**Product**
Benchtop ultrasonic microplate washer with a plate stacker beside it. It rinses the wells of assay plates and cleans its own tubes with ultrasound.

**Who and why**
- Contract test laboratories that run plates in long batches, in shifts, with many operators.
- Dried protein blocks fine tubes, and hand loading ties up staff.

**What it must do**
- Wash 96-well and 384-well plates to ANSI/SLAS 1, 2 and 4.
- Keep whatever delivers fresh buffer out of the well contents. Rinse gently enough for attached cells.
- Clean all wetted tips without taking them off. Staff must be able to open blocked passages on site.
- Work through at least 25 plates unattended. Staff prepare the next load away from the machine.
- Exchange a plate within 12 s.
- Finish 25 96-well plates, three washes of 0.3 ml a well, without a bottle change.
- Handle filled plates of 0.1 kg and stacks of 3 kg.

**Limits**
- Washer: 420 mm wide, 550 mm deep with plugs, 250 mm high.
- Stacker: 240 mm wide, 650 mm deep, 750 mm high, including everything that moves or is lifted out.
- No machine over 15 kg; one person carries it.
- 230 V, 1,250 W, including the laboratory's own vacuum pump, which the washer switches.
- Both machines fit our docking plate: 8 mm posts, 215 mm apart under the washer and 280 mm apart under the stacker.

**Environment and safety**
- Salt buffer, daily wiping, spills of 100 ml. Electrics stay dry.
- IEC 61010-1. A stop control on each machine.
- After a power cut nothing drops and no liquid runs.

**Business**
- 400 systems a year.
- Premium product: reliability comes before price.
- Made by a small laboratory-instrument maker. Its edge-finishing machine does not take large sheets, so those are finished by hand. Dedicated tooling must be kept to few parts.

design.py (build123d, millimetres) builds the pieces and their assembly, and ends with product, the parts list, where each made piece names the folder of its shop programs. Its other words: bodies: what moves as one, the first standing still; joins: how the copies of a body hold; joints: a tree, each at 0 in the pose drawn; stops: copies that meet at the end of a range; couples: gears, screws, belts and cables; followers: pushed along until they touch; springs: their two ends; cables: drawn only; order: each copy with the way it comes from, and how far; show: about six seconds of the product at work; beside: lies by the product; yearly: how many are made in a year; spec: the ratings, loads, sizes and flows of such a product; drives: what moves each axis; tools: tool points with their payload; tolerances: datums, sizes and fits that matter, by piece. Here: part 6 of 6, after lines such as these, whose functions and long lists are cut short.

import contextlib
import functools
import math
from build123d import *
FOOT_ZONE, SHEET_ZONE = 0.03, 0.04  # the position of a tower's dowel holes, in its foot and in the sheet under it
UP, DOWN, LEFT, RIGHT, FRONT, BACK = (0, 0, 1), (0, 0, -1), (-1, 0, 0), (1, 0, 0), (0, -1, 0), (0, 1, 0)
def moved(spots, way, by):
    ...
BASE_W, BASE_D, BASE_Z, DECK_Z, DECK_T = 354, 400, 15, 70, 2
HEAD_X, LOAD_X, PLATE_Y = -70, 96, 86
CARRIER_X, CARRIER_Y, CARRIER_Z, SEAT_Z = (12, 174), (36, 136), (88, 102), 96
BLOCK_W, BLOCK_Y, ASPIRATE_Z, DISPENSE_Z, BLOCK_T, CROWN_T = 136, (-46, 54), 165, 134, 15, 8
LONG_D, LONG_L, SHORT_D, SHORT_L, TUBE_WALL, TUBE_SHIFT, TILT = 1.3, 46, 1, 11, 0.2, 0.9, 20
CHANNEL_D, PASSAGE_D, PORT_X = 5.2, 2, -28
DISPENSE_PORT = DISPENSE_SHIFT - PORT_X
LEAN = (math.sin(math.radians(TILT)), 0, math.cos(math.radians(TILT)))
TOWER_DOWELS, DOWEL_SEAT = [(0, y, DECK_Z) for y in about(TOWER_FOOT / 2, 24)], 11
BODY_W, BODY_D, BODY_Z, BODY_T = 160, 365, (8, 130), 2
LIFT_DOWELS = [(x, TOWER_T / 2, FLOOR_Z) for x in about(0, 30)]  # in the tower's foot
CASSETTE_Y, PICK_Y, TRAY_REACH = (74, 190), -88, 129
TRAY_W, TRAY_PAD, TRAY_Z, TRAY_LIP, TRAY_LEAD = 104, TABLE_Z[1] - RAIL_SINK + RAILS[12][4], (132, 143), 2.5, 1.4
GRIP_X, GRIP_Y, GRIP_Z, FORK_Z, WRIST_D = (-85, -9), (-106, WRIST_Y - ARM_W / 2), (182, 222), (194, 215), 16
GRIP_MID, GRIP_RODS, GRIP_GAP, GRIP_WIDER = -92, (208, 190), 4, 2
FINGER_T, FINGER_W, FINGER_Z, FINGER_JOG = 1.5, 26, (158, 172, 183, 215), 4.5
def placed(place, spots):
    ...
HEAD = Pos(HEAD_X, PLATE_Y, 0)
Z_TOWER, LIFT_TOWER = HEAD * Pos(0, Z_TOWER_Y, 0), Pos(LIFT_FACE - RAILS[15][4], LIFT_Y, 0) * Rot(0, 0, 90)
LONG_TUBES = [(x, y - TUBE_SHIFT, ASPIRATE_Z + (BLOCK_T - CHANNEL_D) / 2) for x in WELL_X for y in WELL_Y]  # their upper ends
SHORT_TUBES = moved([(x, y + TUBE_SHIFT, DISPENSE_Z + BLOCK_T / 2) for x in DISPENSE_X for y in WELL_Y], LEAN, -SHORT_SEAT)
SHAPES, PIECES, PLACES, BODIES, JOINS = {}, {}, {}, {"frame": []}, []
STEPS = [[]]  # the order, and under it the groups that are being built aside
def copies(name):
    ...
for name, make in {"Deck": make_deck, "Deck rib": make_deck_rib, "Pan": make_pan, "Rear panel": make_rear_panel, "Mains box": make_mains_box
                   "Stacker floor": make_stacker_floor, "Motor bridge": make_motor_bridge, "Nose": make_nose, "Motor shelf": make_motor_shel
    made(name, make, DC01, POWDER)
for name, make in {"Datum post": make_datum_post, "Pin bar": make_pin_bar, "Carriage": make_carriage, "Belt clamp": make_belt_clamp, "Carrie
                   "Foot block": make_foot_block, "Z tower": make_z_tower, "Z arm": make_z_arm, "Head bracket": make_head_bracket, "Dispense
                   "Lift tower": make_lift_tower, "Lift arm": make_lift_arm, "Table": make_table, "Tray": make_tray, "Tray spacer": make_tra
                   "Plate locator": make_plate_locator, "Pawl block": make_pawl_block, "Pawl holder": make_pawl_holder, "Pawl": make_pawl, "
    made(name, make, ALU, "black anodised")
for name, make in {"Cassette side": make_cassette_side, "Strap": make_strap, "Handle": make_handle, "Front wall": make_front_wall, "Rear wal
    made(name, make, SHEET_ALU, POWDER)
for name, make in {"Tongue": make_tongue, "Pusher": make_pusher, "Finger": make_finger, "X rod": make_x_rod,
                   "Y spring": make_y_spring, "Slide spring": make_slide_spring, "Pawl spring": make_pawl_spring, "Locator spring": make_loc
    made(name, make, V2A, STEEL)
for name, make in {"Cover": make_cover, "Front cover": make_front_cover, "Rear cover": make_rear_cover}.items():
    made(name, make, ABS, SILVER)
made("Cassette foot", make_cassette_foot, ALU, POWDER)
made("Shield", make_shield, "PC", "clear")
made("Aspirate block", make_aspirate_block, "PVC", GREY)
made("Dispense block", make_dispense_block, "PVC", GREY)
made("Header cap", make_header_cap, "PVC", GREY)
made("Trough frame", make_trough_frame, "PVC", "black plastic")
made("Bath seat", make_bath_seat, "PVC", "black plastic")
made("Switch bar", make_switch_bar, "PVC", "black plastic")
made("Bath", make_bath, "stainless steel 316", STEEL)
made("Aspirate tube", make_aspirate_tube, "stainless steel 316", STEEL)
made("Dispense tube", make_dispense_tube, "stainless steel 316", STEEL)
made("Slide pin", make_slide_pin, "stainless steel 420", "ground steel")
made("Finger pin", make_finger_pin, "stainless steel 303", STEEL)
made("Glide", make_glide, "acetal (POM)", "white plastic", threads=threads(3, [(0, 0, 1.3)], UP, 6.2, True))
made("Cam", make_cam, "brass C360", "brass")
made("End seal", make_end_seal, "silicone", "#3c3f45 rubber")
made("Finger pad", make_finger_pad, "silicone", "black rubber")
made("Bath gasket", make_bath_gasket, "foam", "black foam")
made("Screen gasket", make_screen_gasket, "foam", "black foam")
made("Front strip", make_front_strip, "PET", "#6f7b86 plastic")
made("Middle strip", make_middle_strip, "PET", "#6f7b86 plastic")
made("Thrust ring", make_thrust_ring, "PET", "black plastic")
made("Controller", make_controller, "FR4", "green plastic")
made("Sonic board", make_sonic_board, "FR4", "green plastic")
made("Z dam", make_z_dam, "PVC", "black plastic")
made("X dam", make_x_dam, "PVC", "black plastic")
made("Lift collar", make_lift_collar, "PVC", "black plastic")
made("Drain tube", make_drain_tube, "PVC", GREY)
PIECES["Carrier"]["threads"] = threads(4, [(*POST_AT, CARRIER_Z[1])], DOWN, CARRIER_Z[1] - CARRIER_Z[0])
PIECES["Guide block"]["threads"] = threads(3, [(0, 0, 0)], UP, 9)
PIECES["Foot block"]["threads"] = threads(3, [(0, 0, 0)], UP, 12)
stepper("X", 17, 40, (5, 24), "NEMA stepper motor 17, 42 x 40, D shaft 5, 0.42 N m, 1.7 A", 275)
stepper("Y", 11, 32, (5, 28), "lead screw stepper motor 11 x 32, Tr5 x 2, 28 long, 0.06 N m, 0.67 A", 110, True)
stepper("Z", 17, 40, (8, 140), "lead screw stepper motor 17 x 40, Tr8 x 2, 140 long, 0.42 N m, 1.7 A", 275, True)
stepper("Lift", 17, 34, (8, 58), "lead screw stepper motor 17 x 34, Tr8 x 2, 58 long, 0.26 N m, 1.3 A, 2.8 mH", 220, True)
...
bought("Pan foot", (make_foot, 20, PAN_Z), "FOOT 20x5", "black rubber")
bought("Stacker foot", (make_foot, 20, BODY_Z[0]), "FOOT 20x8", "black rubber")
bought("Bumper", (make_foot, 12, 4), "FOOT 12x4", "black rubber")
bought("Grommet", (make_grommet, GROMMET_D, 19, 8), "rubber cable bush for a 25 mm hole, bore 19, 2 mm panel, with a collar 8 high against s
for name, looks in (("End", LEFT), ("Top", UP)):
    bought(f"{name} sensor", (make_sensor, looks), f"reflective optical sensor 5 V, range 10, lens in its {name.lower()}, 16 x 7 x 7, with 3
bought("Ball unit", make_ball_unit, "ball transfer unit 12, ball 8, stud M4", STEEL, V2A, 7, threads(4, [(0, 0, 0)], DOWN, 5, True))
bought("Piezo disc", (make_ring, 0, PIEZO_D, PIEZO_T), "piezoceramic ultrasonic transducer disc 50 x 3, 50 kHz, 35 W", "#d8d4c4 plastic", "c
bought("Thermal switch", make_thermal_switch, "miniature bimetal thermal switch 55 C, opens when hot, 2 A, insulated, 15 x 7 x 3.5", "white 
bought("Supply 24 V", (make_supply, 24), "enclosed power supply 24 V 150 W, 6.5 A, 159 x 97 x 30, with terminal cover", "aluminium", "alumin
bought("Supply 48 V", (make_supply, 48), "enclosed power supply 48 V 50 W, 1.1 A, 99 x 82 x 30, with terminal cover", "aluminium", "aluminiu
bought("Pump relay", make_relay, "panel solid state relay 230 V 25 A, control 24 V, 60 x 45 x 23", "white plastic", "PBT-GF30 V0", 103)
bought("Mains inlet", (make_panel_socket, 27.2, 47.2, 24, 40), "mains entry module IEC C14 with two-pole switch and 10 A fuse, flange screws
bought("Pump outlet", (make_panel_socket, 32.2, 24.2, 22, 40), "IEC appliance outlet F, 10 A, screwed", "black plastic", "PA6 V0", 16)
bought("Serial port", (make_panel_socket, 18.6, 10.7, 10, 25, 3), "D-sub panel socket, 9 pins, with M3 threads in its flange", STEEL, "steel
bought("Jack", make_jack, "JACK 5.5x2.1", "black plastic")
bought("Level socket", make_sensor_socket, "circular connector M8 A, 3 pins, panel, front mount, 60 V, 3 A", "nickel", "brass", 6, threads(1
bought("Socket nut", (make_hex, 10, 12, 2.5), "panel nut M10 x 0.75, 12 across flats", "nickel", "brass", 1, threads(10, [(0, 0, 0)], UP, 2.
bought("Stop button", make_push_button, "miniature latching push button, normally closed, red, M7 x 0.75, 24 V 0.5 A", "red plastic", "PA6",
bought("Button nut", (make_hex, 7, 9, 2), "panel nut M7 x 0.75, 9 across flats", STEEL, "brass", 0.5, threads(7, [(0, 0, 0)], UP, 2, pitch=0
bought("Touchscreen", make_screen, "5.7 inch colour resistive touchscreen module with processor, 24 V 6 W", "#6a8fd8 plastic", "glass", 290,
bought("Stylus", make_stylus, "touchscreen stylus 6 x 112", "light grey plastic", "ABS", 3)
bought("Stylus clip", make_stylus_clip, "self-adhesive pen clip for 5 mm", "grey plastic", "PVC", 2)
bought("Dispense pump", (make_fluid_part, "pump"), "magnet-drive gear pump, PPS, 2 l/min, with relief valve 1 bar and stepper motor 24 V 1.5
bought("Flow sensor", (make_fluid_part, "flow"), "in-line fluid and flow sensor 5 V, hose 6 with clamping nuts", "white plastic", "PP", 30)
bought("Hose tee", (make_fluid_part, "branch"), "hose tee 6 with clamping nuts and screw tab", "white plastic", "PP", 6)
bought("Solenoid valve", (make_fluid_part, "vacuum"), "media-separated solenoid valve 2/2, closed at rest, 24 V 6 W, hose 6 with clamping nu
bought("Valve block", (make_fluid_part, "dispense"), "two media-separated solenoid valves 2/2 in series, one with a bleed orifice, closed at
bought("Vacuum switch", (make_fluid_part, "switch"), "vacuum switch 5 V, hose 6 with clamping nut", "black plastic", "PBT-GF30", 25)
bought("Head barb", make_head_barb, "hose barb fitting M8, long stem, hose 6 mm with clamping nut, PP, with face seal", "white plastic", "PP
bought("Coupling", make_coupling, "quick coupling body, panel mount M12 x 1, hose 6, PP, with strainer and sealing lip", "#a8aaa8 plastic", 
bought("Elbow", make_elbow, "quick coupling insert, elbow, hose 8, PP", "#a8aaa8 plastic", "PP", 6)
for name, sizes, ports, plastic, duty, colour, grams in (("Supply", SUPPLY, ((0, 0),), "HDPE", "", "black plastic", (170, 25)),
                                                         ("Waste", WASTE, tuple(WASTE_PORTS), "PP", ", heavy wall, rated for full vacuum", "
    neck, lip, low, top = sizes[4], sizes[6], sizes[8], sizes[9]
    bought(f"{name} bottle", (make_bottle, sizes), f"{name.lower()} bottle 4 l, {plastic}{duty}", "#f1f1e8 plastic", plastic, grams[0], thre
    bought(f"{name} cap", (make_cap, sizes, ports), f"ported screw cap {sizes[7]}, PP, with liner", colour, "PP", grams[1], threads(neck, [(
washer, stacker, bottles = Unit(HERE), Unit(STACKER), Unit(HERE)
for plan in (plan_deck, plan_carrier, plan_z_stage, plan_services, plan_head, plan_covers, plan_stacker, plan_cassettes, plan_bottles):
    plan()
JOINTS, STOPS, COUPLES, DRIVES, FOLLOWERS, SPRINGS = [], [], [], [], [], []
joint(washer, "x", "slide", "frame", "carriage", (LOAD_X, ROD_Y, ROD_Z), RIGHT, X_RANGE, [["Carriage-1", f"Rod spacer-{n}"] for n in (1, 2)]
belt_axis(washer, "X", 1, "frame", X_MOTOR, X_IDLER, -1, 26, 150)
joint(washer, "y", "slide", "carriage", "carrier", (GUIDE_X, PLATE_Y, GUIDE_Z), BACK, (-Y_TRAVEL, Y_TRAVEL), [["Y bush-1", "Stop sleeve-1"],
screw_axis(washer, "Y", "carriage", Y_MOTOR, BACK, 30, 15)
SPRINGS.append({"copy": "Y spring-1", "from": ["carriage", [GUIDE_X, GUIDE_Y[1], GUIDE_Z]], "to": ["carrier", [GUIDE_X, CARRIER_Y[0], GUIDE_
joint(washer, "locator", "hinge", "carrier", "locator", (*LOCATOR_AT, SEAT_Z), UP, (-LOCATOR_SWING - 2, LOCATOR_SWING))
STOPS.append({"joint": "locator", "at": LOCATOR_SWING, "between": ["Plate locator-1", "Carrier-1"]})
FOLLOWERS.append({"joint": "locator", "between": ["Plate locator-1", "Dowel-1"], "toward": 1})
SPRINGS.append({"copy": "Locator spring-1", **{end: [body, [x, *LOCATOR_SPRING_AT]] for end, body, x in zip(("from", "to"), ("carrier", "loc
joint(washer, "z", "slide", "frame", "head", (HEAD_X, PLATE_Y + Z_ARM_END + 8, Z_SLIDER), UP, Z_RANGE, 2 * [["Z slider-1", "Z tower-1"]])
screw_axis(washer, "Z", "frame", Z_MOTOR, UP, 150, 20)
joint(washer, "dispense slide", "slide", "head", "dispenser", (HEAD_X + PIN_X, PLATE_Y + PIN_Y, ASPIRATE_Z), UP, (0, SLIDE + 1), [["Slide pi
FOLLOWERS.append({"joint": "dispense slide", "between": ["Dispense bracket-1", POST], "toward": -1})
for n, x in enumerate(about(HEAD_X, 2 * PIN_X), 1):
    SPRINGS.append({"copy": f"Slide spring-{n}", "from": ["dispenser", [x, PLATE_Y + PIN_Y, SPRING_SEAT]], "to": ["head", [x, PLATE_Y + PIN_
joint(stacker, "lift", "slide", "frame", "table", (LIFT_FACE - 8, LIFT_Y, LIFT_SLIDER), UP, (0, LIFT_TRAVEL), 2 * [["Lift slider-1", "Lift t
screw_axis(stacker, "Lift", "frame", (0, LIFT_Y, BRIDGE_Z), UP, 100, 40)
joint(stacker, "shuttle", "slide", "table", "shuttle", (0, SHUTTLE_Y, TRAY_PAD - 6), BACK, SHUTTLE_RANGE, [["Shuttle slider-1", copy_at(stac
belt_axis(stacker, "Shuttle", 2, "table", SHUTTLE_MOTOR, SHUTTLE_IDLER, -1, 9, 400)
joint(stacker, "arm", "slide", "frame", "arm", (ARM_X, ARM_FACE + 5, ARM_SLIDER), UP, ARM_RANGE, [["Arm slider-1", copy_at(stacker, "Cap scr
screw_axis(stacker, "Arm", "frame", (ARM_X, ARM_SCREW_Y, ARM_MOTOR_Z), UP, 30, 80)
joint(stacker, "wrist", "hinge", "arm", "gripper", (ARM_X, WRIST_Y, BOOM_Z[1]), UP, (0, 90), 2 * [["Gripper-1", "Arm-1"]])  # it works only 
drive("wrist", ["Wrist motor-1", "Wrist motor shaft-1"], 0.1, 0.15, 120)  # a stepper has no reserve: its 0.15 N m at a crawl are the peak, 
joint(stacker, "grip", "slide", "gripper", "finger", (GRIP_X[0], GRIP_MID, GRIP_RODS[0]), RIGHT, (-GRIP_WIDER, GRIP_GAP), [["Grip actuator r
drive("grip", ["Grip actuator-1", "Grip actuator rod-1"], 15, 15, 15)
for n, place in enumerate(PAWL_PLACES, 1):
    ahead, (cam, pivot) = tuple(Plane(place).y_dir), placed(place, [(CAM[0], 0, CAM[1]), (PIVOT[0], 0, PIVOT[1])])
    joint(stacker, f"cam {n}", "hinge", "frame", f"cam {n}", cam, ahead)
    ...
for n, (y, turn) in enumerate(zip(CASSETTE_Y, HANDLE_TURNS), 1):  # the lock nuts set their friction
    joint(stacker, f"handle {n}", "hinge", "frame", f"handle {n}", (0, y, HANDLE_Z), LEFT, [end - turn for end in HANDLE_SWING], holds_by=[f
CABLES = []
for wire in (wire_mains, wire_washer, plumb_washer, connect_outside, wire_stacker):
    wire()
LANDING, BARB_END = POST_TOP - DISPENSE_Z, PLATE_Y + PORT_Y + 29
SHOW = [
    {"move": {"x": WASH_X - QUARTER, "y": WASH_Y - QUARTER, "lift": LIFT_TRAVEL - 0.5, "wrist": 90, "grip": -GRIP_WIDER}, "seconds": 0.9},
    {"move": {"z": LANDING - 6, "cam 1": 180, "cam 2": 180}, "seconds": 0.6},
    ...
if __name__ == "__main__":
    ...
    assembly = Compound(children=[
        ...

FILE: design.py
        *copies("Wrist bush"),  # Wrist bush
        *copies("Grip actuator"),  # Grip actuator
        *copies("Grip actuator rod"),  # Grip actuator rod
        *copies("Finger pin"),  # Finger pin
        *copies("Finger"),  # Finger
        *copies("Finger pad"),  # Finger pad
        *copies("Wrist motor"),  # Wrist motor
        *copies("Wrist motor shaft"),  # Wrist motor shaft
        *copies("Cap screw M2x8"),  # Cap screw M2x8
        *copies("Set screw M3x6"),  # Set screw M3x6
        *copies("Rear wall"),  # Rear wall
        *copies("Harness clip"),  # Harness clip
        *copies("Cover post"),  # Cover post
        *copies("Black button screw M3x8"),  # Black button screw M3x8
        *copies("Rear cover"),  # Rear cover
        *copies("Power plug"),  # Power plug
        *copies("Cassette foot"),  # Cassette foot
        *copies("Cassette side"),  # Cassette side
        *copies("Strap"),  # Strap
        *copies("Handle"),  # Handle
        *copies("Handle washer"),  # Handle washer
        *copies("Handle stud"),  # Handle stud
        *copies("Lock nut"),  # Lock nut
        *copies("Pawl holder"),  # Pawl holder
        *copies("Pawl spring"),  # Pawl spring
        *copies("Pawl"),  # Pawl
        *copies("Pawl pin"),  # Pawl pin
        *copies("Supply bottle"),  # Supply bottle
        *copies("Supply cap"),  # Supply cap
        *copies("Waste bottle"),  # Waste bottle
        *copies("Waste cap"),  # Waste cap
    ])

DOWEL_HOLES = [("Deck", moved(placed(Z_TOWER, TOWER_DOWELS), DOWN, DECK_T / 2), SHEET_ZONE), ("Z tower", moved(TOWER_DOWELS, UP, DOWEL_SEAT / 2), FOOT_ZONE),
               ("Stacker floor", moved(placed(LIFT_TOWER, LIFT_DOWELS), DOWN, BODY_T / 2), SHEET_ZONE), ("Lift tower", moved(LIFT_DOWELS, UP, DOWEL_SEAT / 2), FOOT_ZONE)]

product = {
    "name": "Ultrasonic microplate washer with plate stacker",
    "yearly": 400,
    "pieces": PIECES, "bodies": BODIES, "joins": JOINS, "order": STEPS[0],
    "joints": JOINTS, "stops": STOPS, "couples": COUPLES, "followers": FOLLOWERS, "springs": SPRINGS, "drives": DRIVES, "cables": CABLES, "show": SHOW,
    "tolerances": {name: {"features": [{"at": list(spot), "size": "H7", "position": zone} for spot in spots]} for name, spots, zone in DOWEL_HOLES},
    "beside": ["Stacker foot-1", "Supply bottle-1", "Waste bottle-1"],  # the stacker is a machine of its own that stands by the washer
    "tools": [{"on": "Carrier-1", "at": [LOAD_X, PLATE_Y, SEAT_Z], "payload_kg": 0.1},
              {"on": "Tray-1", "at": stacker.at((0, CASSETTE_Y[0], TRAY_Z[1])), "payload_kg": 3},
              {"on": "Gripper-1", "at": stacker.at((sum(GRIP_X) / 2, GRIP_MID, FINGER_Z[0] + 6)), "payload_kg": 0.1}],
    "spec": {"grams": 13500 + 11000 + 800,
             "volts": 230, "watts": 1250,
             "flows": [{"of": "water", "bar": 0.5, "in": [HEAD_X + DISPENSE_PORT, BARB_END, DISPENSE_Z + BLOCK_T / 2], "out": placed(HEAD, moved(SHORT_TUBES[:1], LEAN, 1 - SHORT_L))[0], "bore": 0.5},
                       {"of": "water", "bar": 0.5, "in": placed(HEAD, moved(LONG_TUBES[:1], DOWN, LONG_L - 1))[0], "out": [HEAD_X + PORT_X, BARB_END, ASPIRATE_Z + BLOCK_T / 2], "bore": 0.8}]},
}
